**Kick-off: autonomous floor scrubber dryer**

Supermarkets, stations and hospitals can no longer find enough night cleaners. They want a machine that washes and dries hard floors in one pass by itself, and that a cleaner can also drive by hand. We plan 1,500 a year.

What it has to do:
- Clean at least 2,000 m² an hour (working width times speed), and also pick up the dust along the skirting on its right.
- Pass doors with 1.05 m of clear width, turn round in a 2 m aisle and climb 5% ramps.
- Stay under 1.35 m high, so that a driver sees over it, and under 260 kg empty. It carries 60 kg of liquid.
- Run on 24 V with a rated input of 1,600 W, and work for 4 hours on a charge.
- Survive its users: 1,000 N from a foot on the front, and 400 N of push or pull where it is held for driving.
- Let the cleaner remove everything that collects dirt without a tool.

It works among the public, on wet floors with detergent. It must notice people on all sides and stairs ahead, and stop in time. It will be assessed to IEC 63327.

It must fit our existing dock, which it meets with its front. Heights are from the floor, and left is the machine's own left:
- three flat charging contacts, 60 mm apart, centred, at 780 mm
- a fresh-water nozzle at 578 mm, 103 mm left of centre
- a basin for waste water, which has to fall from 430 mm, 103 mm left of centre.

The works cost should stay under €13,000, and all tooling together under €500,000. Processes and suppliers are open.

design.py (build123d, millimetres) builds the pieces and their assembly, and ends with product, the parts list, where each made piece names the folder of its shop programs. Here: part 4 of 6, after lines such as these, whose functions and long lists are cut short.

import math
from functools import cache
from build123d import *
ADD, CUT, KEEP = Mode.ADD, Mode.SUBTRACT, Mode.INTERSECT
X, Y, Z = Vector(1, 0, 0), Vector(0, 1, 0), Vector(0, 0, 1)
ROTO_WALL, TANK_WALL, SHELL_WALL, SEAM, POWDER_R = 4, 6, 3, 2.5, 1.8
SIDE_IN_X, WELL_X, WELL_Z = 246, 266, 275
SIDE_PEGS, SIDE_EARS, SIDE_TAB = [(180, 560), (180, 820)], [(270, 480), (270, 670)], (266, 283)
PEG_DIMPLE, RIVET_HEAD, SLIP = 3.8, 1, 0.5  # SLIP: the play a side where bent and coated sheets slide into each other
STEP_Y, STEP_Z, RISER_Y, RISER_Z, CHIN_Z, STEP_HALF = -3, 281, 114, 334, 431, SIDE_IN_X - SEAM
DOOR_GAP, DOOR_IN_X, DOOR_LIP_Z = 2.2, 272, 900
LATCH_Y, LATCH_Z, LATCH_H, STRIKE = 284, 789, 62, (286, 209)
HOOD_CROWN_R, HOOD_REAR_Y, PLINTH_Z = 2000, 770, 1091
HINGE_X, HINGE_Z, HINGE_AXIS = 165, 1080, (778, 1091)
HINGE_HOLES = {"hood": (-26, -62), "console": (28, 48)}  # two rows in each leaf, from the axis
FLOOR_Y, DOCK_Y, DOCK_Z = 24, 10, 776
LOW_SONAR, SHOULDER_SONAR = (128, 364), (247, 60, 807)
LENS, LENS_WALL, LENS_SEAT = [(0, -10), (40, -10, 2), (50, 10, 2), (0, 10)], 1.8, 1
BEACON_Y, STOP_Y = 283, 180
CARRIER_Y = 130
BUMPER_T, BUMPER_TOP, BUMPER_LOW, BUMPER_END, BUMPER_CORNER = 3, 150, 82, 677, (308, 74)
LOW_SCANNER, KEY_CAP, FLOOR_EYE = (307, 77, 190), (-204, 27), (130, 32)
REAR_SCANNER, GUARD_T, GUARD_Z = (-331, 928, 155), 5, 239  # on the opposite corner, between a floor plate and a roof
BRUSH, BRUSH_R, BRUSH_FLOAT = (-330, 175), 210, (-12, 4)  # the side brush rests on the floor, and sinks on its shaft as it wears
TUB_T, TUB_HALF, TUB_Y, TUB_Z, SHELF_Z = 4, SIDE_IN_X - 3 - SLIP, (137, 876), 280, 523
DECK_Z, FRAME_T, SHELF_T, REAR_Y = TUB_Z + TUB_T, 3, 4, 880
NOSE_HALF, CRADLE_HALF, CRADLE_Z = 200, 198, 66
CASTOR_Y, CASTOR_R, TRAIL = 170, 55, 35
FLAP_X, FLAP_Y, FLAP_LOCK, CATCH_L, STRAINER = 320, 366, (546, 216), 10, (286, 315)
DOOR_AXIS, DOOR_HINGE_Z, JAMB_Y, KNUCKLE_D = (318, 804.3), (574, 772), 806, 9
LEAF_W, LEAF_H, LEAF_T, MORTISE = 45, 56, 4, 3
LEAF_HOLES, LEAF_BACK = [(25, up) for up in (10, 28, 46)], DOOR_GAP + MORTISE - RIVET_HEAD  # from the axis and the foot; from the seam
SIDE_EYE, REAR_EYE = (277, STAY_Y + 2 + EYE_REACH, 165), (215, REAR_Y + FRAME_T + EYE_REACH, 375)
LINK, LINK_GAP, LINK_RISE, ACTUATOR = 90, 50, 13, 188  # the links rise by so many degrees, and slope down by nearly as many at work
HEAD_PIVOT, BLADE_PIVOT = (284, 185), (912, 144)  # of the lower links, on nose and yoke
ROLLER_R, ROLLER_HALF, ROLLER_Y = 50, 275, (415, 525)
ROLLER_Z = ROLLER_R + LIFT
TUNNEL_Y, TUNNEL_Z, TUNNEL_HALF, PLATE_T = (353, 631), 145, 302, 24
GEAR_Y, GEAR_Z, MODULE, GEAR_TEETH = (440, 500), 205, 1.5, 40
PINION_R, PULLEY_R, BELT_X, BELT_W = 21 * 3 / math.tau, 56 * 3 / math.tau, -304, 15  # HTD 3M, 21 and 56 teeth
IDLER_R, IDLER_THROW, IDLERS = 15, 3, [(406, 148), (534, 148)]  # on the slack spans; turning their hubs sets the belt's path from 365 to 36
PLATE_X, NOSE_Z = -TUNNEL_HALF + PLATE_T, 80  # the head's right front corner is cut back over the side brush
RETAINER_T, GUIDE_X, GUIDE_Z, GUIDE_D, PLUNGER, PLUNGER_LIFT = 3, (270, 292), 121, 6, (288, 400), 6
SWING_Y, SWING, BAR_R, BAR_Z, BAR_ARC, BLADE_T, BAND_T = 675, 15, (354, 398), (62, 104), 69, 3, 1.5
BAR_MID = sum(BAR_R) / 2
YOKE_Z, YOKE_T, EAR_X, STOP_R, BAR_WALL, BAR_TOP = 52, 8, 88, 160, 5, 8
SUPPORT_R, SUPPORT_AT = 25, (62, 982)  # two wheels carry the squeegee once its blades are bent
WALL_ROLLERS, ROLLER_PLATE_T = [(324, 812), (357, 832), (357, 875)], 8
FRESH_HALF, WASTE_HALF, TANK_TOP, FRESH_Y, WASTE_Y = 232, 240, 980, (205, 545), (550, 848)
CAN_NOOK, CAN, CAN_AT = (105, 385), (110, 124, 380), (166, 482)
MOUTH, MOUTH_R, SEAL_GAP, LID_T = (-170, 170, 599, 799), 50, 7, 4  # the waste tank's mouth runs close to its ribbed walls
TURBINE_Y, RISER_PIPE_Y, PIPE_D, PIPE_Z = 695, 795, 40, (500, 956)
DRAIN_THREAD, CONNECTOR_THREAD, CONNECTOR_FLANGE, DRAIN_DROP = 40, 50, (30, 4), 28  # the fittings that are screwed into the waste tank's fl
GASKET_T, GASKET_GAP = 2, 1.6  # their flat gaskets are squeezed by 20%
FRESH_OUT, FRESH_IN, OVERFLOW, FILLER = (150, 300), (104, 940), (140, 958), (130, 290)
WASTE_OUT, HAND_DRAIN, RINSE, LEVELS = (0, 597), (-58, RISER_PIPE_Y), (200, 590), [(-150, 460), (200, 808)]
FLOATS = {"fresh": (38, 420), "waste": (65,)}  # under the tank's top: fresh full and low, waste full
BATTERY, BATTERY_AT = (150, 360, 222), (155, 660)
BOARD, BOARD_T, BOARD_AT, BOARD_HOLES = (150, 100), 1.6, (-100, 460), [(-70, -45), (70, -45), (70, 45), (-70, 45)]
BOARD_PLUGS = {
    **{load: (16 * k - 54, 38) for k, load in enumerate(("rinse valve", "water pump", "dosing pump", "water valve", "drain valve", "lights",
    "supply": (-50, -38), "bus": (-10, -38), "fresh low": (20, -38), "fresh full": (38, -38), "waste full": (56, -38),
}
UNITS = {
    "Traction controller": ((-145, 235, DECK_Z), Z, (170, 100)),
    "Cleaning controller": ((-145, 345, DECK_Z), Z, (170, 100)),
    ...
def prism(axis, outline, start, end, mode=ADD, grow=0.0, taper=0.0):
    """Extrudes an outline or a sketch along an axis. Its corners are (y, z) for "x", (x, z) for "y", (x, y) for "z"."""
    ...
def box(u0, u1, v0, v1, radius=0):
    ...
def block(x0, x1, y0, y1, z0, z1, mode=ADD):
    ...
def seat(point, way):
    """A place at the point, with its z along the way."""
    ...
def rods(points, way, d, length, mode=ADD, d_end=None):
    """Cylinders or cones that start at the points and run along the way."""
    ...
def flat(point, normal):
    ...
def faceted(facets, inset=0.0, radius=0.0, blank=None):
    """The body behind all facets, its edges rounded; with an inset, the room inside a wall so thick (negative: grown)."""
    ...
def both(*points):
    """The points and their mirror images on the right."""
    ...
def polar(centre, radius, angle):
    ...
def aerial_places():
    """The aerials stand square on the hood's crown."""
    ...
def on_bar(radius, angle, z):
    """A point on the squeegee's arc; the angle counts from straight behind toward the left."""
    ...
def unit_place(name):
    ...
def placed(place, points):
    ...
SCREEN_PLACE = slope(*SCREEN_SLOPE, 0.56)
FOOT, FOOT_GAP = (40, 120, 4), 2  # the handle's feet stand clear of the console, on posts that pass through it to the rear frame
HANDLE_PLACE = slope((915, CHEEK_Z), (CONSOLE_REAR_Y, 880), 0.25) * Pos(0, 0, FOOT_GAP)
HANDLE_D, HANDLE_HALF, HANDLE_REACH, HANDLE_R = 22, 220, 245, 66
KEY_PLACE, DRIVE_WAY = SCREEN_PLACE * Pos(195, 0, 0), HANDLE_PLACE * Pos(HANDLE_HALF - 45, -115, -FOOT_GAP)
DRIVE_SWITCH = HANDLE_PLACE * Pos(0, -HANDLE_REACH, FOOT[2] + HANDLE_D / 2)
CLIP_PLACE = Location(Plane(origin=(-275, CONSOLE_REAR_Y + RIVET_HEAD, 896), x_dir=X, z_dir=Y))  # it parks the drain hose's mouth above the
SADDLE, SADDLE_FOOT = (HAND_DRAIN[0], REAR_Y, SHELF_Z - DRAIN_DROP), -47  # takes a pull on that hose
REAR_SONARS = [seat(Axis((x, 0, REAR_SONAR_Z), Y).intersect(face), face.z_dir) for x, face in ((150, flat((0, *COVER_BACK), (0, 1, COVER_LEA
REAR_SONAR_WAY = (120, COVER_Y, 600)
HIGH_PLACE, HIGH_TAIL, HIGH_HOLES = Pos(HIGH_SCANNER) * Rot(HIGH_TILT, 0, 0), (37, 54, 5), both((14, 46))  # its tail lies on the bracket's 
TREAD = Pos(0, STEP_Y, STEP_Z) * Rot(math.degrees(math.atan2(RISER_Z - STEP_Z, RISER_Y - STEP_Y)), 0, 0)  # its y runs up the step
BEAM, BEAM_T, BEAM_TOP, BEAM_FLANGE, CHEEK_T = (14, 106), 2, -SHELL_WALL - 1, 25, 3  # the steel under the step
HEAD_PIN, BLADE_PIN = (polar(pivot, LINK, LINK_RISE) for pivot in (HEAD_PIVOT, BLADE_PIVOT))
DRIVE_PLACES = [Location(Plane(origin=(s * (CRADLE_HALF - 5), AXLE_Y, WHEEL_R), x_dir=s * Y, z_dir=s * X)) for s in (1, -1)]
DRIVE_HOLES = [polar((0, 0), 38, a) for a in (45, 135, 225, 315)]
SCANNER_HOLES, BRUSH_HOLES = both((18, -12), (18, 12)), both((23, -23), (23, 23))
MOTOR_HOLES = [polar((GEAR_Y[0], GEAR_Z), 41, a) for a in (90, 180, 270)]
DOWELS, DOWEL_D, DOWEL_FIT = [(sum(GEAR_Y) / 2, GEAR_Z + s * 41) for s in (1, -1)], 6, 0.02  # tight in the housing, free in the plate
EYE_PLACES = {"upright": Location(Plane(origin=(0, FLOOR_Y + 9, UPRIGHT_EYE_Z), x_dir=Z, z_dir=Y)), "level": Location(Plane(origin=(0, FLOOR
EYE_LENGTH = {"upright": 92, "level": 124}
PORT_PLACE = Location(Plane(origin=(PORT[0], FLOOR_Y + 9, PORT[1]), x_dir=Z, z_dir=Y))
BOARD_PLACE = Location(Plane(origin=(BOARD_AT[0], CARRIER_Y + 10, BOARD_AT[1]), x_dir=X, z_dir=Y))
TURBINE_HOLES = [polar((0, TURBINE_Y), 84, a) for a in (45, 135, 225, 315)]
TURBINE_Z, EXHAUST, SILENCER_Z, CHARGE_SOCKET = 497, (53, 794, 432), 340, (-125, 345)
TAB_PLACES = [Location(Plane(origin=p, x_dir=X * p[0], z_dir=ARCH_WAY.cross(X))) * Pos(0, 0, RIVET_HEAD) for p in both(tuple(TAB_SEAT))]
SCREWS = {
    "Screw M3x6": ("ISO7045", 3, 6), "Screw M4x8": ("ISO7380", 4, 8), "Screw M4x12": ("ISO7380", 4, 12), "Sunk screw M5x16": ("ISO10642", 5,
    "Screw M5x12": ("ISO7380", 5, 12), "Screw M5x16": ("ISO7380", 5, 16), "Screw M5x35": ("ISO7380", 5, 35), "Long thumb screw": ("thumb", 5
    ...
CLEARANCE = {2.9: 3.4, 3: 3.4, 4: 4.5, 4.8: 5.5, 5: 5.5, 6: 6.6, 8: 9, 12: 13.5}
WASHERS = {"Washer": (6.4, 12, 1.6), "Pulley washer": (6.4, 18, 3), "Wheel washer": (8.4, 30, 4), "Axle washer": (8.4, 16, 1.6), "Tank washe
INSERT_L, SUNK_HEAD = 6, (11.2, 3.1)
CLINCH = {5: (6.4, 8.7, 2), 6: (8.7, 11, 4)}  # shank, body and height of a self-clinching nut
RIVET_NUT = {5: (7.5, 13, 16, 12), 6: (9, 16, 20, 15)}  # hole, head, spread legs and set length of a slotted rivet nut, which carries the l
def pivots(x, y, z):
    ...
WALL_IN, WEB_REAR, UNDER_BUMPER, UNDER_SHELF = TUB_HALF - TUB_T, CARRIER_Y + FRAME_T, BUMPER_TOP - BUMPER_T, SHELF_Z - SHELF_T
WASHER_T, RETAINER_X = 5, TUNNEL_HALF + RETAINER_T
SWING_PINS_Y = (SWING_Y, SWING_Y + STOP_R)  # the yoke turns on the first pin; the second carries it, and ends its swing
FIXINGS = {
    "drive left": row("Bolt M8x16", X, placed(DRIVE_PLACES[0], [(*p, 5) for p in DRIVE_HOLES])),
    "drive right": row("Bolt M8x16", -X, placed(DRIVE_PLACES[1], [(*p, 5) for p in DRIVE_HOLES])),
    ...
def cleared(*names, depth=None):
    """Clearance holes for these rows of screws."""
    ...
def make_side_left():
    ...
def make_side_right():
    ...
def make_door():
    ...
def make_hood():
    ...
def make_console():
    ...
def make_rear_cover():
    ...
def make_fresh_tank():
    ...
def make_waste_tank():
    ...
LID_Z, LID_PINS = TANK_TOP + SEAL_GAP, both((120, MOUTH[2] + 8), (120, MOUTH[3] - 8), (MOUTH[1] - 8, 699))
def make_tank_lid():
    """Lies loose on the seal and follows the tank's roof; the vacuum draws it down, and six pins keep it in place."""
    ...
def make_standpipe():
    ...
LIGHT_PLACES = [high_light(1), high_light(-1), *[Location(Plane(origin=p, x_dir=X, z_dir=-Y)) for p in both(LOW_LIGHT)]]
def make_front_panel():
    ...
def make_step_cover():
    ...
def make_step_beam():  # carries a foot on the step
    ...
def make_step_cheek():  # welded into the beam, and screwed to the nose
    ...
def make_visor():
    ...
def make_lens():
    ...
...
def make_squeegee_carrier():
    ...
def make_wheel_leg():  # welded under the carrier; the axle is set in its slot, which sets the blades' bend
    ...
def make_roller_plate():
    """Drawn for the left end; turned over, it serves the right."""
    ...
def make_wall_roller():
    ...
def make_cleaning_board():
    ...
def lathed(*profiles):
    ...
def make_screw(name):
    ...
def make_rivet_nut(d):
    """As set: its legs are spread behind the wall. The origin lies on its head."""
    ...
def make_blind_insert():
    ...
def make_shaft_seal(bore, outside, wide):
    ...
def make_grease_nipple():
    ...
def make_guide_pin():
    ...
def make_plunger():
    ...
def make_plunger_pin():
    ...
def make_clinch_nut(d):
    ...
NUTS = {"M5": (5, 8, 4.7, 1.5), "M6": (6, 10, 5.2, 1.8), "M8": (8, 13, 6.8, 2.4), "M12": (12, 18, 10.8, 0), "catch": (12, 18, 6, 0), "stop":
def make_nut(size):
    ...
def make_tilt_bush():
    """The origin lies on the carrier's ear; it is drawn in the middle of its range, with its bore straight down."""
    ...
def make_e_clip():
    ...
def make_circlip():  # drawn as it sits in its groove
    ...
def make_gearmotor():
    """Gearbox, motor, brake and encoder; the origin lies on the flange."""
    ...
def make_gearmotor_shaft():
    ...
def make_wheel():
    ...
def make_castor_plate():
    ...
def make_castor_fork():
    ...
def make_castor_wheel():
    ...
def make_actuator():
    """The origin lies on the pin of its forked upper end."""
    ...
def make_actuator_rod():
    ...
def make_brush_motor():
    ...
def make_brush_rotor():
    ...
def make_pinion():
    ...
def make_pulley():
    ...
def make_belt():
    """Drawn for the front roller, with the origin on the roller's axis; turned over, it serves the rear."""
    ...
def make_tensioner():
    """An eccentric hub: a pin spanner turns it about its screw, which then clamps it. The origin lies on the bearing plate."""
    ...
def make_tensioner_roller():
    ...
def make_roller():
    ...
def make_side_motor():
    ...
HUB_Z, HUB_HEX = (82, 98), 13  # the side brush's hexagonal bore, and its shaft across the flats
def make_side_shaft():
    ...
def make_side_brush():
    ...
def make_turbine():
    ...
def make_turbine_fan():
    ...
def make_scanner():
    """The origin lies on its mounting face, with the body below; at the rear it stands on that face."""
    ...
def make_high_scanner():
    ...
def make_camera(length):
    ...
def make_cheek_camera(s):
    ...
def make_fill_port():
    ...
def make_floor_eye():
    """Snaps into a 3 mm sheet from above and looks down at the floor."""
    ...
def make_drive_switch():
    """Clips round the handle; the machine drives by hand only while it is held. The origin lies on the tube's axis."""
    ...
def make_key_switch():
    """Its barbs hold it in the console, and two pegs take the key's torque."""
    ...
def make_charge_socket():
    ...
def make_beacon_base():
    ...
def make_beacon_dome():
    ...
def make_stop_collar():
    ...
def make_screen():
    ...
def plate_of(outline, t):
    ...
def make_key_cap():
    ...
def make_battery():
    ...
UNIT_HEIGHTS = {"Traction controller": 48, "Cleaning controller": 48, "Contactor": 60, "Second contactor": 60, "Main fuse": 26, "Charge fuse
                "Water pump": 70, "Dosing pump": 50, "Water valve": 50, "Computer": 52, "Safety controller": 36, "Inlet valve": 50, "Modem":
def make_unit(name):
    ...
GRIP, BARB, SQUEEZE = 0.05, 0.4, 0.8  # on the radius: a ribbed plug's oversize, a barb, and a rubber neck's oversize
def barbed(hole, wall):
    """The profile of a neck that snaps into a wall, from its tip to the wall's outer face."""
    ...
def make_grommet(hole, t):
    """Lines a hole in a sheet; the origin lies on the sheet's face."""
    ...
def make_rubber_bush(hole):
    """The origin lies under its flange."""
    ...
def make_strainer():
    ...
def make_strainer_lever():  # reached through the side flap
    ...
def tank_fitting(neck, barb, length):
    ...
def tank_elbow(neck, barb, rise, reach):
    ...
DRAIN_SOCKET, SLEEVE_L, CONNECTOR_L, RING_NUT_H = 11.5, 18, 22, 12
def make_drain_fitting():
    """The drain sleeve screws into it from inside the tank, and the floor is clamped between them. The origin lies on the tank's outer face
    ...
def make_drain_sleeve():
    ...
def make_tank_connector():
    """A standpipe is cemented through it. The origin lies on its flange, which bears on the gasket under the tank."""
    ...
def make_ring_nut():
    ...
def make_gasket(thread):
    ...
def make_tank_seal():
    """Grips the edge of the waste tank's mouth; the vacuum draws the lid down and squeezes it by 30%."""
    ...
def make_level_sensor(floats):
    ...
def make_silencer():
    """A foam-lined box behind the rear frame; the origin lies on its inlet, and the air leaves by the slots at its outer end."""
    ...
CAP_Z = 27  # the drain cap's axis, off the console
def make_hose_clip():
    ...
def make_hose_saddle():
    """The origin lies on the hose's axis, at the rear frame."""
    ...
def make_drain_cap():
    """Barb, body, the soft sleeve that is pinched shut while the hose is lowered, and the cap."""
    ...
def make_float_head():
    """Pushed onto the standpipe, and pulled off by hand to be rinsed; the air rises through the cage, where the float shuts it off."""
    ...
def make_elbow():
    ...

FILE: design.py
def make_can():
    wide, long, high = CAN
    with BuildPart() as can:
        add(faceted([flat((0, 0, 0), -Z), flat((0, 0, high), Z), *[flat(way * half, way) for way, half in ((X, wide / 2), (-X, wide / 2), (Y, long / 2), (-Y, long / 2))]], 0, 10))
        rods([(20, -30, high)], Z, 46, 20)
        prism("x", [(0, high - 1), (0, high + 30, 10), (50, high + 30, 10), (50, high - 1), (41, high - 1), (41, high + 21), (9, high + 21), (9, high - 1)], -10, 10)
    return can.part


def make_door_leaf(on_door):
    """One leaf of a butt hinge; the origin lies on the door's axis, at the hinge's foot."""
    s, low, high = (-1, LEAF_H / 2 + 0.1, LEAF_H) if on_door else (1, 0, LEAF_H / 2)
    back = JAMB_Y + s * LEAF_BACK - DOOR_AXIS[1]
    face = back - s * LEAF_T
    with BuildPart() as leaf:
        block(-LEAF_W, -KNUCKLE_D / 2 - 0.5, back, face, 0, LEAF_H)
        block(-LEAF_W, 0, back, face, low, high)
        rods([(0, 0, low)], Z, KNUCKLE_D, high - low)
        rods([(0, 0, low)], Z, 5.1 if on_door else 5, high - low, CUT)
        seats = [(-u, face, up) for u, up in LEAF_HOLES]
        rods(seats, s * Y, *SUNK_HEAD, CUT, 5)
        rods(seats, s * Y, CLEARANCE[5], LEAF_T, CUT)
    return leaf.part


LATCH_TRAVEL, PADDLE_Y = 13, 269  # the bolt catches 7 deep behind the door's frame


def make_latch():
    with BuildPart() as case:
        prism("x", box(215, LATCH_Y - 0.5, LATCH_Z - 30, LATCH_Z + 30, 8), SIDE_IN_X + 0.5, 299)
        block(235, SIDE_IN_X + 0.5, 219, LATCH_Y - 0.5, LATCH_Z - 12, LATCH_Z + 12)
        block(DOOR_IN_X - 3, DOOR_IN_X, LATCH_Y - 2, LATCH_Y + 24, LATCH_Z - 26, LATCH_Z + 26)
        prism("x", box(218, PADDLE_Y - 10, LATCH_Z - 27, LATCH_Z + 27, 5), 266, 300, CUT)  # finger pocket
        block(237.8, 245.9, 210, PADDLE_Y + LATCH_TRAVEL, LATCH_Z - 8.2, LATCH_Z + 8.2, CUT)
        block(240, 300, PADDLE_Y - 8, PADDLE_Y + LATCH_TRAVEL, LATCH_Z - 5.2, LATCH_Z + 5.2, CUT)
        cleared("latch", depth=3)
    return case.part


def make_latch_slide():
    with BuildPart() as slide:
        prism("z", [(238, 210), (245.7, 202), (245.7, PADDLE_Y), (238, PADDLE_Y)], LATCH_Z - 8, LATCH_Z + 8)
        block(245, 300, PADDLE_Y - 8, PADDLE_Y, LATCH_Z - 5, LATCH_Z + 5)
        prism("y", box(299.2, 312, LATCH_Z - 25, LATCH_Z + 25, 4), PADDLE_Y - 9, PADDLE_Y)
    return slide.part


def make_flap_hinge(moving):
    low, high, s = (27.1, 55, 1) if moving else (0, 27, -1)
    with BuildPart() as half:
        rods([(0, 0, low)], Z, 7, high - low)
        block(-4, -2.5, s * 1.2, s * 12, low, high)
        rods([(0, 0, 27)], Z, 4.1 if moving else 4, 20, CUT if moving else ADD)
    return half.part


def make_hood_hinge(moving):
    s, rows = (-1, HINGE_HOLES["hood"]) if moving else (1, HINGE_HOLES["console"])
    with BuildPart() as half:
        block(-30, 30, s * 8, rows[1] + s * 8, -11, -7)
        for x0, x1 in [(-14.9, 14.9)] if moving else [(-30, -15), (15, 30)]:
            rods([(x0, 0, 0)], X, 14, x1 - x0)
            prism("x", [(0, -6), (s * 5, 3), (s * 14, -7), (s * 8, -11)], x0, x1)
        rods([(-16, 0, 0)], X, 8, 32, CUT if moving else ADD)
        rods(both(*[(18, y, -11) for y in rows]), Z, CLEARANCE[5], 4, CUT)
    return half.part


# ---------------------------------------------------------------- the fasteners' copies
KINDS = ("screw", "washer", "insert", "nut")


def places(piece):
    """Where the rows have this screw, washer, insert or nut."""
    found = []
    for r, kind in ((r, kind) for r in FIXINGS.values() for kind in KINDS if r[kind] == piece):
        depth = 0 if kind == "screw" else WASHERS[piece][2] if kind == "washer" else r["grip"]
        found += [seat(point - way * depth, -way if kind == "nut" else way) for point, way in r["seats"]]
    return found


def copies(name, kind="screw"):
    """The names of one row's screws, washers, inserts or nuts, numbered as the assembly lists them."""
    piece, earlier = FIXINGS[name][kind], list(FIXINGS.values())[: list(FIXINGS).index(name)]
    first = 1 + sum(len(r["seats"]) for r in earlier if r[kind] == piece)
    return [f"{piece}-{first + k}" for k in range(len(FIXINGS[name]["seats"]))] if piece else []


def numbered(piece, *numbers):
    return [f"{piece}-{k}" for k in numbers]


def put(names, way=None, travel=0, **more):
    step = {"put": [names] if isinstance(names, str) else list(names), **more}
    return {**step, "from": list(Vector(way)), "travel": travel} if way is not None else step


def each_way(name, kind, travel):
    ways = [tuple(round(-v if kind == "nut" else v, 6) for v in way) for _, way in FIXINGS[name]["seats"]]
    return [put([c for c, w in zip(copies(name, kind), ways) if w == way], way, travel) for way in dict.fromkeys(ways) if FIXINGS[name][kind]]


def fasten(*names, clear=1):
    """Steps that put in these rows of washers, screws and lock nuts, from so far clear of their holes."""
    steps = []
    for name in names:
        length = SCREWS[FIXINGS[name]["screw"]][2]
        steps += each_way(name, "washer", length + clear) + each_way(name, "screw", length + clear) + ([] if (FIXINGS[name]["nut"] or "").startswith("Clinch") else each_way(name, "nut", 11))
    return steps


def into_nose(name):
    """Bolts from below; their lock nuts come in through the nose's open front."""
    return [*each_way(name, "screw", 21), put(copies(name, "nut"), path=[[0, 0, 60], [0, -300, 0]])]


HOSTS = {  # the rows whose inserts or self-clinching nuts a piece carries
    "Side left-1": ["side left", "left pegs", "left tab", "door posts"], "Side right-1": ["side right", "right pegs", "right tab"], "Door-1": ["door leaves", "latch"], "Hood-1": ["hinge leaves", "beacon"],
    "Console-1": ["console", "screen", "hose clip", "hinge feet"], "Nose-1": ["step beam"], "Fresh tank-1": ["fresh tank"], "Waste tank-1": ["waste tank"],
    "Tub-1": ["batteries", "carrier", "rear frame", *DECK_UNITS], "Sensor carrier-1": ["brace", *UPRIGHT_UNITS], "Shelf-1": ["shelf"],
    "Rear frame-1": ["rear cover", "rear bracket", "silencer", "rear floor eyes", "hose saddle"],
    "Stay left-1": ["left stay", "left floor eye"], "Stay right-1": ["right stay", "right floor eye"], "Bumper-1": ["low bracket"], "High bracket-1": ["high bracket"], "Retainer-1": ["strip left"],
}


def fitted(host):
    return [put(host), *[step for name in HOSTS[host] for step in each_way(name, "insert", 16) + each_way(name, "nut", 3)]]


def group(name, steps, way=None, travel=0, **more):
    """Steps that build a group aside and then put it in."""
    return [{"group": name, "steps": steps}, put("@" + name, way, travel, **more)]


def along_x(x, y, z, s=1, turn=0):
    return Location(Plane(origin=(x, y, z), x_dir=s * Y, z_dir=s * X)) * Rot(0, 0, turn)


def lead(d, finish, *points, bend=None):
    """A cable or hose along straight legs, with rounded corners. A corner is a point on the frame, or (body, point)."""
    points = [(p[0], Vector(p[1])) if isinstance(p[0], str) else ("frame", Vector(p)) for p in points]
    through = []
    for k, ((body, a), (next_body, b)) in enumerate(zip(points, points[1:])):
        way, first, last = (b - a).normalized(), k == 0, k == len(points) - 2
        cut = min((0.9 if first or last else 0.48) * (b - a).length, bend or 5 * d + 10)
        for owner, point in ((body, a if first else a + way * cut), (next_body, b if last else b - way * cut)):
            through.append([owner, [round(v, 1) for v in point], [round(v, 3) for v in way]])
    return {"d": d, "finish": finish, "through": through}


def terminal(name, u=0, v=0, lift=40):
    """The point on a unit's face where a lead ends, and the point in front of it."""
    return [tuple(p) for p in placed(unit_place(name), [(u, v, UNIT_HEIGHTS[name] + rise) for rise in (0, lift)])]


def socket(name, u, way):
    """The same on an upright unit's upper (1) or lower (-1) edge."""
    return [tuple(p) for p in placed(unit_place(name), [(u, -way * (UNITS[name][2][1] / 2 - 2 + rise), 20) for rise in (0, 40)])]


def plug(name):
    """The same on the cleaning board."""
    return [tuple(p) for p in placed(BOARD_PLACE, [(*BOARD_PLUGS[name], rise) for rise in (BOARD_T, 35)])]


def through_deck(name, dx=0, dy=0):
    x, y = DECK_WAYS[name]
    return (x + dx, y + dy, DECK_Z + 20), (x + dx, y + dy, TUB_Z - 8)


def through_carrier(z, dx=0, dz=0):
    return (dx, CARRIER_Y + 22, z + dz), (dx, CARRIER_Y - 12, z + dz)


PITCHES = {4: 0.7, 5: 0.8, 6: 1, 8: 1.25, 10: 1, 12: 1, 22: 1.5, DRAIN_THREAD: 1.5, CONNECTOR_THREAD: 1.5}


def male(d, length, pitch=None):
    return [{"male": True, "d": d, "pitch": pitch or PITCHES[d], "from": [0, 0, 0], "to": [0, 0, -length]}]


def tapped_in(points, way, d, depth):
    return [{"male": False, "d": d, "pitch": PITCHES[d], "from": list(Vector(p)), "to": list(Vector(p) + way * depth)} for p in points]


if __name__ == "__main__":
    screw = {name: make_screw(name) for name in SCREWS}
    insert, blind_insert, rivet_nut = lathed(box(2, 2.5, -INSERT_L, 0)), make_blind_insert(), {d: make_rivet_nut(d) for d in RIVET_NUT}
    clinch_nut, nut = {d: make_clinch_nut(d) for d in CLINCH}, {size: make_nut(size) for size in NUTS}
    washer = {name: lathed(box(bore / 2, d / 2, 0, t)) for name, (bore, d, t) in WASHERS.items()}
    unit = {name: unit_place(name) * make_unit(name) for name in UNITS}
    gearmotor, gearmotor_shaft, wheel = make_gearmotor(), make_gearmotor_shaft(), make_wheel()
    actuator, actuator_rod, clevis_pin, e_clip, lug = make_actuator(), make_actuator_rod(), make_clevis_pin(), make_e_clip(), make_lug()
    head_fork, squeegee_fork, bush = make_head_fork(), make_squeegee_fork(), lathed([(5.02, 0.1), (9, 0.1), (9, 1), (6, 1), (6, 5), (5.02, 5)])
    inner_ring, outer_ring = lathed(box(7.5, 10.2, 0, BEARING_W)), lathed(box(10.5, BEARING_D / 2, 0, BEARING_W))

    gear, pinion, pulley, belt, roller, roller_shaft = make_gear(), make_pinion(), make_pulley(), make_belt(), make_roller(), make_roller_shaft()
    drive_pin, thread_guard, bearing_spacer, idler_stub, spacer = lathed(box(0, DRIVE_PIN_D / 2, 0, 36)), make_thread_guard(), make_bearing_spacer(), make_idler_stub(), make_spacer()
    roller_plate, wall_roller, end_plug, scanner, battery = make_roller_plate(), make_wall_roller(), make_end_plug(), make_scanner(), make_battery()
    lens, light, dock_flap, standpipe = make_lens(), plate_of(box(-36, 36, -6, 6, 2), 2), make_dock_flap(), make_standpipe()
    sonar = lathed([(0, -16), (8.5, -16), *barbed(18, ROTO_WALL), (11, 0), (11, 2), (7, 2), (7, 1), (3, 1), (3, 1.6), (0, 1.6)])
    aerial, standoff = lathed([(0, -8), (5.5, -8), *barbed(12, ROTO_WALL), (11, 0), (10, 4), (0, 4)]), lathed(box(1.5, STANDOFF_D / 2, 0, 10))
    drain_fitting, floor_eye, lead_bush, side_ear = make_drain_fitting(), make_floor_eye(), make_rubber_bush(LEAD_WAY_D), make_side_ear()
    drain_sleeve, drain_gasket, connector, connector_gasket, ring_nut = make_drain_sleeve(), make_gasket(DRAIN_THREAD), make_tank_connector(), make_gasket(CONNECTOR_THREAD), make_ring_nut()
    tensioner, tensioner_roller, tilt_bush, mount = make_tensioner(), make_tensioner_roller(), make_tilt_bush(), lathed(box(2.75, 8, 0, UNDER_SHELF - TURBINE_Z))
    step_cheek, sensor_bracket, short_post, long_post = make_step_cheek(), make_sensor_bracket(), make_short_handle_post(), make_long_handle_post()
    post_leaf, door_leaf, hinge_pin = make_door_leaf(False), make_door_leaf(True), lathed([(0, 0), (2.515, 0), (2.515, LEAF_H + 0.1), (4, LEAF_H + 0.1), (4, LEAF_H + 2), (0, LEAF_H + 2)])
    hood_hinge, grommet_36, small_bush = [make_hood_hinge(moving) for moving in (False, True)], make_grommet(WAY_D, TUB_T), make_rubber_bush(SMALL_WAY_D)
    side_tab, handle_foot, gutter_end, guard_spacer = make_side_tab(), make_handle_foot(), make_gutter_end(), make_guard_spacer()
    swing_pin, thrust_washer, stud = make_swing_pin(), make_thrust_washer(), lathed([(0, 0), (2.5, 0), (2.5, 39.4), (1.9, 40), (0, 40)])
    guide_pin, circlip, dowel = make_guide_pin(), make_circlip(), lathed([(0, 0), (2.4, 0), (DOWEL_D / 2, 0.6), (DOWEL_D / 2, 19.4), (2.4, 20), (0, 20)])
    wheel_leg, long_spacer, roller_seal = make_wheel_leg(), make_long_spacer(), make_shaft_seal(20, SHAFT_WAY, 4)
    support_wheel = lathed([(5.02, 0.2), (9, 0.2), (10, 1), (SUPPORT_R, 1, 4), (SUPPORT_R, 19, 4), (10, 19), (9, 19.8), (5.02, 19.8)])

    pins = [(0, y, z + up) for y, z in (HEAD_PIN, BLADE_PIN) for up in (ACTUATOR, 0)]
    bearings = [along_x(x, y, ROLLER_Z, -1) for y in ROLLER_Y for x in (SEAT_X, BEARING_W - TUNNEL_HALF)] + [along_x(x, GEAR_Y[1], GEAR_Z, -1) for x in (-257, SEAT_X)]
    belts = [along_x(BELT_X - BELT_W + 0.2, ROLLER_Y[0], ROLLER_Z), along_x(BELT_X - 0.2, ROLLER_Y[1], ROLLER_Z, -1)]
    spacers = [seat(p - way * (3 if name == "belt cover" else 8), -way) for name in ("strip right", "belt cover") for p, way in FIXINGS[name]["seats"]]
    guides = [seat((x, y - 3 * s, GUIDE_Z), s * Y) for y, s in zip(TUNNEL_Y, (-1, 1)) for x in GUIDE_X]
    plugs = [Location(Plane(origin=on_bar(BAR_MID, s * (BAR_ARC - 1), BAR_Z[1] - BAR_TOP), x_dir=polar((0, 0), 1, 90 - s * (BAR_ARC - 1)), z_dir=polar((0, 0), 1, -s * (BAR_ARC - 1)))) for s in (1, -1)]
    pivot_rows = ("head pivots", "nose pivots", "yoke pivots", "squeegee pivots")
    fork_eyes = [s for name in pivot_rows[:3] for s in FIXINGS[name]["seats"]] + [(p, X * p[0]) for p in both(*pivots(EAR_X, *BLADE_PIN))]
    drains, pipes, wheel_eyes = (WASTE_OUT, HAND_DRAIN), [(0, TURBINE_Y), (0, RISER_PIPE_Y)], both(SIDE_EYE) + both(REAR_EYE)
    tank_floor, leg_x = SHELF_Z + TANK_WALL, SUPPORT_AT[0] - WASHERS["Axle washer"][2]

    assembly = Compound(children=[
        make_tub(),  # Tub-1
        make_nose(),  # Nose-1
        make_nose_rib(),  # Nose rib-1
        make_cradle(),  # Cradle-1
        make_stay_left(),  # Stay left-1
        make_stay_right(),  # Stay right-1
        *[place * side_tab for place in TAB_PLACES],  # Side tab
        make_flap_keeper(),  # Flap keeper-1
        make_post(),  # Post-1
        make_side_plate(),  # Side plate-1
        make_side_flap(),  # Side flap-1
        Pos(FLAP_X + 4, FLAP_Y, 205) * make_flap_hinge(False),  # Flap hinge-1
        Pos(FLAP_X + 4, FLAP_Y, 205) * make_flap_hinge(True),  # Flap hinge leaf-1
        seat((FLAP_X, *FLAP_LOCK), X) * lathed([(0, -CATCH_L), (6, -CATCH_L), (6, 0), (9, 0), (8, 3), (3, 3), (3, 1), (0, 1)]),  # Flap lock-1
        seat((FLAP_X - 2, *FLAP_LOCK), -X) * nut["catch"],  # Catch nut-1
        make_bumper(),  # Bumper-1
        make_slot_band(),  # Slot band-1
        make_side_screen(),  # Side screen-1
        Pos(*KEY_CAP, BUMPER_TOP) * make_key_cap(),  # Key cap-1
        make_low_bracket(),  # Low bracket-1
        make_rear_bracket(),  # Rear bracket-1
        make_scanner_roof(),  # Scanner roof-1
        make_high_bracket(),  # High bracket-1
        *[Pos(p) * sensor_bracket for p in wheel_eyes],  # Sensor bracket
        TREAD * make_step_beam(),  # Step beam-1
        *[Pos(x, 0, 0) * step_cheek for x in (NOSE_HALF + SLIP, -NOSE_HALF - SLIP - CHEEK_T)],  # Step cheek
        make_carrier(),  # Sensor carrier-1
        make_brace(),  # Brace-1
        make_rear_frame(),  # Rear frame-1
        *[Pos(x - math.copysign(35, x), REAR_Y + FRAME_T, z) * side_ear for x, z in both(*SIDE_EARS)],  # Side ear
        make_shelf(),  # Shelf-1
        make_can_fence(),  # Can fence-1
        *[Pos(*p, TUB_Z) * grommet_36 for p in DECK_WAYS.values()],  # Cable grommet
        *[seat(p, Y) * grommet_36 for p in ((0, CARRIER_Y, 560), (REAR_WAY[0], REAR_Y, REAR_WAY[1]))],  # Cable grommet
        *[seat(p, X * p[0]) * small_bush for p in both((NOSE_HALF, *NOSE_WAY))],  # Cable bush
        *[seat((0, WEB_REAR, z), Y) * small_bush for z in CARRIER_BUSH_Z],  # Cable bush
        *[Pos(*p, z) * small_bush for p, z in zip(OVERFLOW_WAYS, (SHELF_Z, DECK_Z))],  # Cable bush
        Pos(*DOSING_WAY, SHELF_Z) * lead_bush,  # Hose grommet-1
        *[place * lead_bush for place in (*map(Pos, both((*FLOOR_EYE_WAY, BUMPER_TOP + 4))), DRIVE_WAY, seat(REAR_SONAR_WAY, -Y))],  # Lead bush
        *[seat(p, X * p[0]) * lead_bush for p in both(*[(SIDE_IN_X, y, z) for y, z in SIDE_PEGS])],  # Peg socket
        *[place * gearmotor for place in DRIVE_PLACES],  # Gearmotor
        *[place * gearmotor_shaft for place in DRIVE_PLACES],  # Gearmotor shaft
        *[place * Pos(0, 0, 12) * wheel for place in DRIVE_PLACES],  # Wheel
        Pos(0, CASTOR_Y, UNDER_BUMPER) * make_castor_plate(),  # Castor plate-1
        Pos(0, CASTOR_Y, UNDER_BUMPER) * make_castor_fork(),  # Castor fork-1
        along_x(0, CASTOR_Y + TRAIL, CASTOR_R) * make_castor_wheel(),  # Castor wheel-1
        Pos(*BRUSH, BUMPER_TOP) * make_side_motor(),  # Side brush motor-1
        Pos(*BRUSH) * make_side_shaft(),  # Side brush shaft-1
        Pos(*BRUSH) * make_side_brush(),  # Side brush-1
        *[Pos(p) * actuator for p in pins[::2]],  # Actuator
        *[Pos(p) * actuator_rod for p in pins[::2]],  # Actuator rod
        *[Pos(s * (CLEVIS_HALF - 2), y, z) * lug for _, y, z in pins[1::2] for s in (1, -1)],  # Lug
        *[along_x(CLEVIS_HALF, y, z) * clevis_pin for _, y, z in pins],  # Clevis pin
        *[along_x(-CLEVIS_HALF - 1.5, y, z) * e_clip for _, y, z in pins],  # E-clip
        *[Pos(p) * Rot(LINK_RISE, 0, 0) * head_fork for p in pivots(0, *HEAD_PIVOT)],  # Head fork
        *[Pos(p) * Rot(LINK_RISE, 0, 0) * squeegee_fork for p in pivots(0, *BLADE_PIVOT)],  # Squeegee fork
        *[seat(*s) * bush for s in fork_eyes],  # Bush
        *[along_x(s * EAR_X, BLADE_PIN[0], BLADE_PIN[1] + LINK_GAP, s) * tilt_bush for s in (1, -1)],  # Tilt bush
        make_tunnel(),  # Tunnel-1
        make_water_strip(),  # Water strip-1
        *[Pos(x, 0, 0) * gutter_end for x in (GUTTER_HALF, -GUTTER_HALF - 1.5)],  # Gutter end
        make_tray_rail(),  # Tray rail-1
        make_head_bracket(),  # Head bracket-1
        Pos(*WATER_IN, TUNNEL_Z) * lathed([(3, -6), (5, -6), (5, 0), (7, 0), (7, 6), (6, 6), (6, 26), (3, 26)]),  # Hose barb-1
        make_bearing_plate(),  # Bearing plate-1
        make_gear_housing(),  # Gear housing-1
        *[along_x(PLATE_X - 10, *p) * dowel for p in DOWELS],  # Dowel
        seat(NIPPLE, Y) * make_grease_nipple(),  # Grease nipple-1
        along_x(-TUNNEL_HALF, GEAR_Y[0], GEAR_Z) * make_shaft_seal(2 * PINION_SEAT_R, MOTOR_WAY, 7),  # Motor seal-1
        *[along_x(SEAT_X, y, ROLLER_Z) * roller_seal for y in ROLLER_Y],  # Roller seal
        along_x(PLATE_X + PLATE_T, GEAR_Y[0], GEAR_Z, -1) * make_brush_motor(),  # Brush motor-1
        along_x(PLATE_X + PLATE_T, GEAR_Y[0], GEAR_Z, -1) * make_brush_rotor(),  # Brush rotor-1
        along_x(-257, GEAR_Y[1], GEAR_Z, -1) * make_countershaft(),  # Countershaft-1
        *[along_x(PLATE_X + GEAR_ROOM, y, GEAR_Z, -1, k * 180 / GEAR_TEETH) * gear for k, y in enumerate(GEAR_Y)],  # Gear
        *[along_x(-TUNNEL_HALF, y, GEAR_Z, -1) * pinion for y in GEAR_Y],  # Pinion
        *[along_x(-TUNNEL_HALF, y, ROLLER_Z, -1) * pulley for y in ROLLER_Y],  # Pulley
        *[place * belt for place in belts],  # Belt
        *[along_x(-TUNNEL_HALF, *p, -1) * tensioner for p in IDLERS],  # Tensioner
        *[along_x(-TUNNEL_HALF, *p, -1) * tensioner_roller for p in IDLERS],  # Tensioner roller
        *[place * inner_ring for place in bearings],  # Inner ring
        *[place * outer_ring for place in bearings],  # Outer ring
        *[along_x(CIRCLIP_X, *p, -1) * circlip for p in PLATE_SEATS],  # Circlip
        *[along_x(SEAT_X - BEARING_W, y, ROLLER_Z, -1) * bearing_spacer for y in ROLLER_Y],  # Bearing spacer
        *[along_x(SEAT_X, y, ROLLER_Z, -1) * roller_shaft for y in ROLLER_Y],  # Roller shaft
        *[seat((SEAT_X - DRIVE_PIN_Z, y - 18, ROLLER_Z), Y) * drive_pin for y in ROLLER_Y],  # Drive pin
        *[along_x(PLATE_X + 0.5, y, ROLLER_Z) * thread_guard for y in ROLLER_Y],  # Thread guard
        *[along_x(SEAT_X, y, ROLLER_Z) * guard_spacer for y in ROLLER_Y],  # Guard spacer
        *[along_x(0, y, ROLLER_Z) * roller for y in ROLLER_Y],  # Roller brush
        *[along_x(TUNNEL_HALF, y, ROLLER_Z, -1) * idler_stub for y in ROLLER_Y],  # Idler stub
        make_retainer(),  # Retainer-1
        *[place * guide_pin for place in guides],  # Guide pin
        Pos(*PLUNGER, TUNNEL_Z) * make_plunger(),  # Plunger-1
        Pos(*PLUNGER, TUNNEL_Z) * make_plunger_pin(),  # Plunger pin-1
        make_belt_cover(),  # Belt cover-1
        make_debris_tray(),  # Debris tray-1
        *[place * spacer for place in spacers],  # Spacer
        *[along_x(RETAINER_X, p.Y, p.Z) * long_spacer for p, _ in FIXINGS["strip left"]["seats"]],  # Long spacer
        make_splash_strip_left(),  # Splash strip left-1
        make_splash_strip_right(),  # Splash strip right-1
        make_strip_holder_left(),  # Strip holder left-1
        make_strip_holder_right(),  # Strip holder right-1
        make_yoke(),  # Yoke-1
        make_mast(),  # Mast-1
        *[Pos(0, y, CRADLE_Z) * swing_pin for y in SWING_PINS_Y],  # Swing pin
        *[Pos(0, y, z + 0.05) * thrust_washer for z in (CRADLE_Z - WASHER_T, YOKE_Z - WASHER_T) for y in SWING_PINS_Y],  # Thrust washer
        *[Pos(0, y, CRADLE_Z + 5) * nut["M12"] for y in SWING_PINS_Y],  # Weld nut M12
        make_squeegee_carrier(),  # Squeegee carrier-1
        *[Pos(x, 0, 0) * wheel_leg for x in (leg_x - 4, -leg_x)],  # Wheel leg
        *[seat(*s) * support_wheel for s in FIXINGS["support wheels"]["seats"]],  # Support wheel
        make_squeegee_bar(),  # Squeegee bar-1
        make_front_blade(),  # Front blade-1
        make_rear_blade(),  # Rear blade-1
        make_front_band(),  # Front band-1
        make_rear_band(),  # Rear band-1
        *[place * end_plug for place in plugs],  # End plug
        Pos(on_bar(BAR_MID, 0, BAR_Z[1])) * make_suction_stub(),  # Suction stub-1
        Pos(0, 0, BAR_Z[1]) * roller_plate,  # Roller plate-1
        Pos(0, 0, BAR_Z[1] + ROLLER_PLATE_T) * Rot(0, 180, 0) * roller_plate,  # Roller plate-2
        *[Pos(p + Z * 0.2) * wall_roller for p, _ in FIXINGS["wall rollers"]["seats"]],  # Wall roller
        make_fresh_tank(),  # Fresh tank-1
        make_waste_tank(),  # Waste tank-1
        make_tank_seal(),  # Tank seal-1
        make_tank_lid(),  # Tank lid-1
        *[seat((*p, LID_Z + LID_T), -Z) * guide_pin for p in LID_PINS],  # Guide pin
        *[Pos(*p, PIPE_Z[0]) * standpipe for p in pipes],  # Standpipe
        *[seat((*p, SHELF_Z - GASKET_GAP), -Z) * connector for p in pipes],  # Tank connector
        *[Pos(*p, SHELF_Z - GASKET_T) * connector_gasket for p in pipes],  # Connector gasket
        *[Pos(*p, tank_floor) * ring_nut for p in pipes],  # Ring nut
        Pos(0, TURBINE_Y, PIPE_Z[1]) * Rot(0, 0, -90) * make_float_head(),  # Float head-1
        Pos(0, RISER_PIPE_Y, PIPE_Z[0]) * make_elbow(),  # Elbow-1
        Pos(0, TURBINE_Y, TURBINE_Z) * make_turbine(),  # Turbine-1
        Pos(0, TURBINE_Y, TURBINE_Z) * make_turbine_fan(),  # Turbine fan-1
        Pos(0, TURBINE_Y, TURBINE_Z) * lathed(box(PIPE_D / 2, CONNECTOR_FLANGE[0], 0, SHELF_Z - GASKET_GAP - CONNECTOR_FLANGE[1] - TURBINE_Z)),  # Turbine seal-1
        *[Pos(*p, TURBINE_Z) * mount for p in TURBINE_HOLES],  # Rubber mount
        *[seat((*p, SHELF_Z), -Z) * stud for p in TURBINE_HOLES],  # Stud
        *[seat((*p, TURBINE_Z - 5), -Z) * nut["M5"] for p in TURBINE_HOLES],  # Lock nut M5
        seat((*FRESH_OUT, SHELF_Z), -Z) * tank_fitting(24, 12, 24),  # Hose fitting-1
        Pos(FRESH_IN[0], FRESH_Y[0], FRESH_IN[1]) * Rot(90, 0, 180) * tank_elbow(24, 12, 12, 30),  # Fill elbow-1
        Pos(OVERFLOW[0], CAN_NOOK[1], OVERFLOW[1]) * Rot(-90, 0, 0) * tank_elbow(24, 16, 15, 32),  # Overflow elbow-1
        *[Pos(*p, SHELF_Z) * Rot(180, 0, turn) * drain_fitting for p, turn in zip(drains, (0, 180))],  # Drain fitting
        *[Pos(*p, tank_floor + GASKET_GAP) * drain_sleeve for p in drains],  # Drain sleeve
        *[Pos(*p, tank_floor) * drain_gasket for p in drains],  # Drain gasket
        Pos(*RINSE, TANK_TOP) * Rot(0, 0, 180) * tank_elbow(24, 8, 9, 28),  # Rinse nozzle-1
        Pos(*LEVELS[0], TANK_TOP) * make_level_sensor(FLOATS["fresh"]),  # Level sensor-1
        Pos(*LEVELS[1], TANK_TOP) * make_level_sensor(FLOATS["waste"]),  # Full sensor-1
        Pos(EXHAUST[0], REAR_Y + FRAME_T, SILENCER_Z) * make_silencer(),  # Silencer-1
        Pos(SADDLE) * make_hose_saddle(),  # Hose saddle-1
        CLIP_PLACE * make_hose_clip(),  # Hose clip-1
        CLIP_PLACE * Pos(0, 0, CAP_Z) * Rot(90, 0, 0) * make_drain_cap(),  # Drain cap-1
        Pos(*FILLER, TANK_TOP) * lathed([(1, -10), (24, -10), (25 + SQUEEZE, -7), (25 + SQUEEZE, 0), (32, 0), (30, 9), (1, 9)]),  # Filler cap-1
        Pos(*CAN_AT, SHELF_Z) * make_can(),  # Detergent can-1
        seat((FRESH_HALF + 3, 250, LATCH_Z), X) * lathed([(0, -3), (4.2, -3), (5, 0), (0, 0)]),  # Door buffer-1
        Pos(*STRAINER, TUB_Z - 2) * make_strainer(),  # Strainer-1
        Pos(*STRAINER, TUB_Z - 2) * make_strainer_lever(),  # Stop cock-1
        *[Pos(x, y, DECK_Z) * battery for x, y in both(BATTERY_AT)],  # Battery
        unit["Traction controller"],  # Traction controller-1
        unit["Cleaning controller"],  # Cleaning controller-1
        unit["Contactor"],  # Contactor-1
        unit["Second contactor"],  # Second contactor-1
        unit["Main fuse"],  # Main fuse-1
        unit["Charge fuse"],  # Charge fuse-1
        seat((CHARGE_SOCKET[0], REAR_Y + FRAME_T, CHARGE_SOCKET[1]), Y) * make_charge_socket(),  # Charge socket-1
        unit["Precharge relay"],  # Precharge relay-1
        unit["Fuse box"],  # Fuse box-1
        unit["Converter"],  # Converter-1
        unit["Water pump"],  # Water pump-1
        unit["Dosing pump"],  # Dosing pump-1
        unit["Water valve"],  # Water valve-1
        unit["Computer"],  # Computer-1
        unit["Safety controller"],  # Safety controller-1
        unit["Inlet valve"],  # Inlet valve-1
        unit["Modem"],  # Modem-1
        unit["Horn"],  # Horn-1
        unit["Charge contacts"],  # Charge contacts-1
        unit["Drain valve"],  # Drain valve-1
        BOARD_PLACE * make_cleaning_board(),  # Cleaning board-1
        *[seat((p.X, CARRIER_Y, p.Z), Y) * standoff for p, _ in FIXINGS["board"]["seats"]],  # Standoff
        make_side_left(),  # Side left-1
        make_side_right(),  # Side right-1
        make_door(),  # Door-1
        *[Pos(*DOOR_AXIS, z) * post_leaf for z in DOOR_HINGE_Z],  # Post leaf
        *[Pos(*DOOR_AXIS, z) * door_leaf for z in DOOR_HINGE_Z],  # Door leaf
        *[Pos(*DOOR_AXIS, z) * hinge_pin for z in DOOR_HINGE_Z],  # Hinge pin
        make_latch(),  # Latch-1
        make_latch_slide(),  # Latch slide-1
        make_hood(),  # Hood-1
        *[Pos(s * HINGE_X, *HINGE_AXIS) * hood_hinge[0] for s in (1, -1)],  # Hood hinge
        *[Pos(s * HINGE_X, *HINGE_AXIS) * hood_hinge[1] for s in (1, -1)],  # Hood hinge leaf
        Pos(0, BEACON_Y, PLINTH_Z) * make_beacon_base(),  # Beacon base-1
        Pos(0, BEACON_Y, PLINTH_Z) * make_beacon_dome(),  # Beacon dome-1
        Pos(0, STOP_Y, PLINTH_Z) * make_stop_collar(),  # Stop collar-1
        seat((0, STOP_Y, PLINTH_Z - ROTO_WALL), -Z) * nut["stop"],  # Stop nut-1

        Pos(0, STOP_Y, PLINTH_Z + 18) * lathed([(0, 0), (16, 0), (15, 14, 3), (0, 15)]),  # Stop button-1
        *[place * aerial for place in aerial_places()],  # Aerial
        make_console(),  # Console-1
        make_rear_cover(),  # Rear cover-1
        SCREEN_PLACE * make_screen(),  # Touchscreen-1
        HANDLE_PLACE * Pos(0, 0, FOOT[2] + HANDLE_D / 2) * make_handle(),  # Handle-1
        *[HANDLE_PLACE * Pos(s * HANDLE_HALF, 0, 0) * handle_foot for s in (1, -1)],  # Handle foot
        *[Pos(s * HANDLE_HALF, 0, 0) * short_post for s in (1, -1)],  # Short handle post
        *[Pos(s * HANDLE_HALF, 0, 0) * long_post for s in (1, -1)],  # Long handle post
        KEY_PLACE * make_key_switch(),  # Key switch-1
        DRIVE_SWITCH * make_drive_switch(),  # Drive switch-1
        make_cheek_camera(1),  # Cheek camera left-1
        make_cheek_camera(-1),  # Cheek camera right-1
        make_front_panel(),  # Front panel-1
        make_step_cover(),  # Step cover-1
        make_visor(),  # Visor-1
        *[place * Pos(0, 0, -LENS_SEAT) * lens for place in LIGHT_PLACES],  # Lens
        *[place * Pos(0, 0, -LENS_SEAT) * light for place in LIGHT_PLACES],  # Light
        *[Location(Plane(origin=(x, DOCK_Y + SHELL_WALL, DOCK_Z - 26.5), x_dir=X, z_dir=Y)) * dock_flap for x in (-91.5, -30.5, 30.5, 91.5)],  # Dock flap
        *[Location(Plane(origin=(x, DOCK_Y + SHELL_WALL, DOCK_Z + 26.5), x_dir=X, z_dir=Y)) * dock_flap for x in (-91.5, -30.5, 30.5, 91.5)],  # Upper dock flap
        EYE_PLACES["upright"] * make_camera(EYE_LENGTH["upright"]),  # Upright camera-1
        EYE_PLACES["level"] * make_camera(EYE_LENGTH["level"]),  # Level camera-1
        PORT_PLACE * make_fill_port(),  # Fill port-1
        HIGH_PLACE * make_high_scanner(),  # High scanner-1
        *[place * scanner for place in (Pos(LOW_SCANNER), Pos(REAR_SCANNER) * Rot(180, 0, 0))],  # Scanner
        *[Pos(p) * floor_eye for p in both((*FLOOR_EYE, BUMPER_TOP)) + wheel_eyes],  # Floor sensor
        *[seat((x, RISER_Y + 5, z), -Y) * sonar for x, z in both(LOW_SONAR)],  # Sonar
        *[seat(p, X * p[0]) * sonar for p in both(SHOULDER_SONAR)],  # Sonar
        *[place * sonar for place in REAR_SONARS],  # Rear sonar
        *[place * screw["Screw M3x6"] for place in places("Screw M3x6")],  # Screw M3x6
        *[place * screw["Screw M4x8"] for place in places("Screw M4x8")],  # Screw M4x8
        *[place * screw["Screw M4x12"] for place in places("Screw M4x12")],  # Screw M4x12
        *[place * screw["Sunk screw M5x16"] for place in places("Sunk screw M5x16")],  # Sunk screw M5x16
        *[place * screw["Screw M5x8"] for place in places("Screw M5x8")],  # Screw M5x8
        *[place * screw["Screw M5x10"] for place in places("Screw M5x10")],  # Screw M5x10
        *[place * screw["Screw M5x12"] for place in places("Screw M5x12")],  # Screw M5x12
        *[place * screw["Screw M5x16"] for place in places("Screw M5x16")],  # Screw M5x16
        *[place * screw["Screw M5x35"] for place in places("Screw M5x35")],  # Screw M5x35
        *[place * screw["Long thumb screw"] for place in places("Long thumb screw")],  # Long thumb screw
        *[place * screw["Screw M5x65"] for place in places("Screw M5x65")],  # Screw M5x65
        *[place * screw["Screw M6x12"] for place in places("Screw M6x12")],  # Screw M6x12
        *[place * screw["Screw M6x14"] for place in places("Screw M6x14")],  # Screw M6x14
        *[place * screw["Screw M6x20"] for place in places("Screw M6x20")],  # Screw M6x20
        *[place * screw["Screw M6x30"] for place in places("Screw M6x30")],  # Screw M6x30
        *[place * screw["Screw M6x50"] for place in places("Screw M6x50")],  # Screw M6x50
        *[place * screw["Bolt M8x16"] for place in places("Bolt M8x16")],  # Bolt M8x16
        *[place * screw["Bolt M8x20"] for place in places("Bolt M8x20")],  # Bolt M8x20
        *[place * screw["Bolt M12x40"] for place in places("Bolt M12x40")],  # Bolt M12x40
        *[place * screw["Plastic screw 3x10"] for place in places("Plastic screw 3x10")],  # Plastic screw 3x10
        *[place * screw["Plastic screw 5x13"] for place in places("Plastic screw 5x13")],  # Plastic screw 5x13
        *[place * screw["Shaft screw"] for place in places("Shaft screw")],  # Shaft screw
        *[place * screw["Wheel bolt"] for place in places("Wheel bolt")],  # Wheel bolt
        *[place * screw["Knob"] for place in places("Knob")],  # Knob
        *[place * screw["Brush knob"] for place in places("Brush knob")],  # Brush knob
        *[place * screw["Thumb screw"] for place in places("Thumb screw")],  # Thumb screw
        *[place * screw["Ball peg"] for place in places("Ball peg")],  # Ball peg
        *[place * screw["Pivot screw"] for place in places("Pivot screw")],  # Pivot screw
        *[place * screw["Roller screw"] for place in places("Roller screw")],  # Roller screw
        *[place * screw["Axle screw"] for place in places("Axle screw")],  # Axle screw
        *[place * washer["Washer"] for place in places("Washer")],  # Washer
        *[place * washer["Pulley washer"] for place in places("Pulley washer")],  # Pulley washer
        *[place * washer["Wheel washer"] for place in places("Wheel washer")],  # Wheel washer
        *[place * washer["Axle washer"] for place in places("Axle washer")],  # Axle washer
        *[place * washer["Tank washer"] for place in places("Tank washer")],  # Tank washer
        *[place * insert for place in places("Insert M4")],  # Insert M4
        *[place * rivet_nut[5] for place in places("Rivet nut M5")],  # Rivet nut M5
        *[place * rivet_nut[6] for place in places("Rivet nut M6")],  # Rivet nut M6
        *[place * blind_insert for place in places("Blind insert M6")],  # Blind insert M6
        *[place * clinch_nut[5] for place in places("Clinch nut M5")],  # Clinch nut M5
        *[place * clinch_nut[6] for place in places("Clinch nut M6")],  # Clinch nut M6
        *[place * nut["M6"] for place in places("Lock nut M6")],  # Lock nut M6
        *[place * nut["M8"] for place in places("Lock nut M8")],  # Lock nut M8
    ])

    GREY, BLACK, COATED, DARK = "#8b8c8e plastic", "#35363a plastic", "#3a3b3e paint", "#1c1c1e plastic"
    STEEL, STAINLESS, ALUMINIUM = "mild steel S235", "stainless steel 304", "aluminium 6061-T6"
    made = {
        ("HDPE", GREY): ["Side left", "Side right", "Door", "Hood", "Console", "Rear cover"],
        ("HDPE", "#6e6f72 plastic"): ["Fresh tank", "Waste tank"],
        ("PC-ABS", BLACK): ["Front panel", "Step cover", "Visor", "Belt cover"],
        ("PC", "#2f86e8 plastic"): ["Lens"],
        ("PP", "#e8c410 plastic"): ["Debris tray"],
        ("PVC", "grey plastic"): ["Standpipe"],
        ("acetal (POM)", "#9a9c9e plastic"): ["Wall roller", "Thrust washer"],
        (STEEL, COATED): ["Tub", "Nose", "Cradle", "Post", "Side plate", "Side flap", "Bumper", "Slot band", "Low bracket", "Rear bracket", "High bracket", "Sensor carrier", "Rear frame", "Shelf",
                          "Head fork", "Squeegee fork", "Yoke", "Mast", "Nose rib", "Stay left", "Stay right", "Side tab", "Side ear", "Flap keeper", "Side screen", "Can fence",
                          "Scanner roof", "Sensor bracket", "Step beam", "Step cheek"],
        ("galvanised steel DX51D", "zinc steel"): ["Brace"],
        (STAINLESS, "stainless steel"): ["Tunnel", "Water strip", "Gutter end", "Tray rail", "Head bracket", "Lug", "Thread guard", "Squeegee carrier", "Wheel leg", "Rear band"],
        (STAINLESS, COATED): ["Retainer", "Strip holder left", "Strip holder right", "Front band", "Handle", "Handle foot", "Short handle post", "Long handle post"],
        ("stainless steel 303", "stainless steel"): ["Swing pin", "Roller shaft", "Idler stub", "Bearing spacer", "Guard spacer"],
        ("steel C45", "steel"): ["Gear", "Countershaft"],
        ("steel C45", "zinc steel"): ["Clevis pin"],
        (ALUMINIUM, "aluminium"): ["Bearing plate", "Gear housing", "Spacer", "Long spacer", "Suction stub", "Roller plate"],
        ("aluminium 5052-H32", "aluminium"): ["Tank lid"],
        ("aluminium 6063-T6", "black paint"): ["Squeegee bar"],
        ("rubber NR", "#c9c48a rubber"): ["Front blade", "Rear blade"],
        ("rubber NBR", "#e4e4e2 rubber"): ["Splash strip left", "Splash strip right"],
        ("rubber EPDM", "#a2a3a5 rubber"): ["Dock flap"],
        ("rubber EPDM", "black rubber"): ["End plug"],
        ("FR4", "green plastic"): ["Cleaning board"],
    }
    TRACTION = "geared traction motor 24 V 280 W 32:1 with encoder and hand-released brake"
    CASTOR, LIFTER = "swivel castor 110 x 50 with foot guard, 350 kg", "linear actuator 24 V 1000 N, 70 stroke, self-locking, with end switches"
    BRUSH_MOTOR, SIDE_MOTOR, TURBINE = "brush motor 24 V 600 W 3200 rpm with fan and shaft seal", "worm gear motor 24 V 40 W 100 rpm", "bypass suction motor 24 V 630 W with its fan"
    STOP, LATCH, CONTACTOR = "emergency stop button, 22.3, two contacts", "spring slam latch with finger pocket", "sealed safety contactor 24 V 200 A with mirror contact"
    FLAP_HINGE, HOOD_HINGE = "weld-on hinge 55", "torque hinge 60, 12 N m, eight holes"
    INDEX, FILTER, RUBBER_BUSH = "sprung index plunger M10 x 1, pin 5, with rest position", "water strainer with stop cock and ribbed bowl, hose 12", "push-in rubber bush 10 in 14"
    TENSIONER = "eccentric belt tensioner, 3 throw, with sealed roller 30 x 16"
    bought = {  # what it is sold as, finish, grams, and its threads
        "Gearmotor": (TRACTION, "black paint", 8400, tapped_in([(*p, 0) for p in DRIVE_HOLES], -Z, 8, 16)),
        "Gearmotor shaft": (TRACTION, "steel", 300, tapped_in([(0, 0, 52)], -Z, 8, 20)),
        "Wheel": ("drive wheel 250 x 50, polyurethane tread, keyed 20 bore", "#303032 rubber", 2900),
        "Castor plate": (CASTOR, "zinc steel", 570), "Castor fork": (CASTOR, COATED, 1180), "Castor wheel": (CASTOR, "#303032 rubber", 520),
        "Side brush motor": (SIDE_MOTOR, "black paint", 1000, tapped_in([(*p, 0) for p in BRUSH_HOLES], Z, 5, 12)),
        "Side brush shaft": (SIDE_MOTOR, "steel", 150, tapped_in([(0, 0, HUB_Z[0] + BRUSH_FLOAT[0])], Z, 6, 14)),
        "Side brush": ("side brush 420, nylon bristles, hub for hexagon 13", "#262626 plastic", 480),
        "Actuator": (LIFTER, DARK, 900), "Actuator rod": (LIFTER, "stainless steel", 230),
        "Support wheel": ("wheel 50 x 18, nylon, plain bore 10", "#303032 plastic", 35),
        "Bush": ("flanged polymer bush 10 x 12 x 5", "#d9c36a plastic", 1),
        "Brush motor": (BRUSH_MOTOR, "black paint", 3600, tapped_in([(GEAR_Y[0] - y, z - GEAR_Z, 0) for y, z in MOTOR_HOLES], -Z, 6, 14)),
        "Brush rotor": (BRUSH_MOTOR, "steel", 2000),
        "Pinion": ("toothed pulley HTD 3M, 21 teeth, flanged, bore 10 H7", "steel", 30), "Pulley": ("toothed pulley HTD 3M, 56 teeth", "aluminium", 95),
        "Belt": ("toothed belt HTD 366-3M-15", "black rubber", 14), "Tensioner": (TENSIONER, "steel", 42), "Tensioner roller": (TENSIONER, "steel", 36),
        "Tilt bush": ("eccentric bush 10 x 6 with hexagon 17, bore 6, 1.2 throw", "stainless steel", 7),
        "Roller brush": ("roller brush 550 x 100, with a bearing bush at its idler end", "#b5332b plastic", 1100),
        "Motor seal": ("radial shaft seal 10 x 22 x 7, NBR", "black rubber", 4), "Roller seal": ("radial shaft seal 20 x 26 x 4, NBR", "black rubber", 2),
        "Circlip": ("internal circlip DIN 472, 32 x 1.2", "blackened steel", 2),
        "Grease nipple": ("grease nipple DIN 71412 M6", "zinc steel", 3, male(6, 5.5)), "Guide pin": ("pilot pin 6 x 16 with a knurled press seat", "stainless steel", 4),
        "Plunger": (INDEX, "stainless steel", 14, male(10, 3)), "Plunger pin": (INDEX, "#e8c410 plastic", 10),
        "Hose barb": ("hose barb 12, M10", "brass", 14, male(10, 6)),
        "Tank connector": ("PVC tank connector M50 x 1.5, solvent-weld bore for pipe 40", "grey plastic", 32, male(CONNECTOR_THREAD, CONNECTOR_L)),
        "Ring nut": ("PVC ring nut M50 x 1.5", "grey plastic", 16, tapped_in([(0, 0, 0)], Z, CONNECTOR_THREAD, RING_NUT_H)),
        "Connector gasket": ("flat rubber gasket EPDM 50 x 60 x 2", "black rubber", 2), "Drain gasket": ("flat rubber gasket EPDM 40 x 50 x 2", "black rubber", 2),
        "Drain sleeve": ("flanged drain sleeve M40 x 1.5, PP", DARK, 10, male(DRAIN_THREAD, SLEEVE_L)),
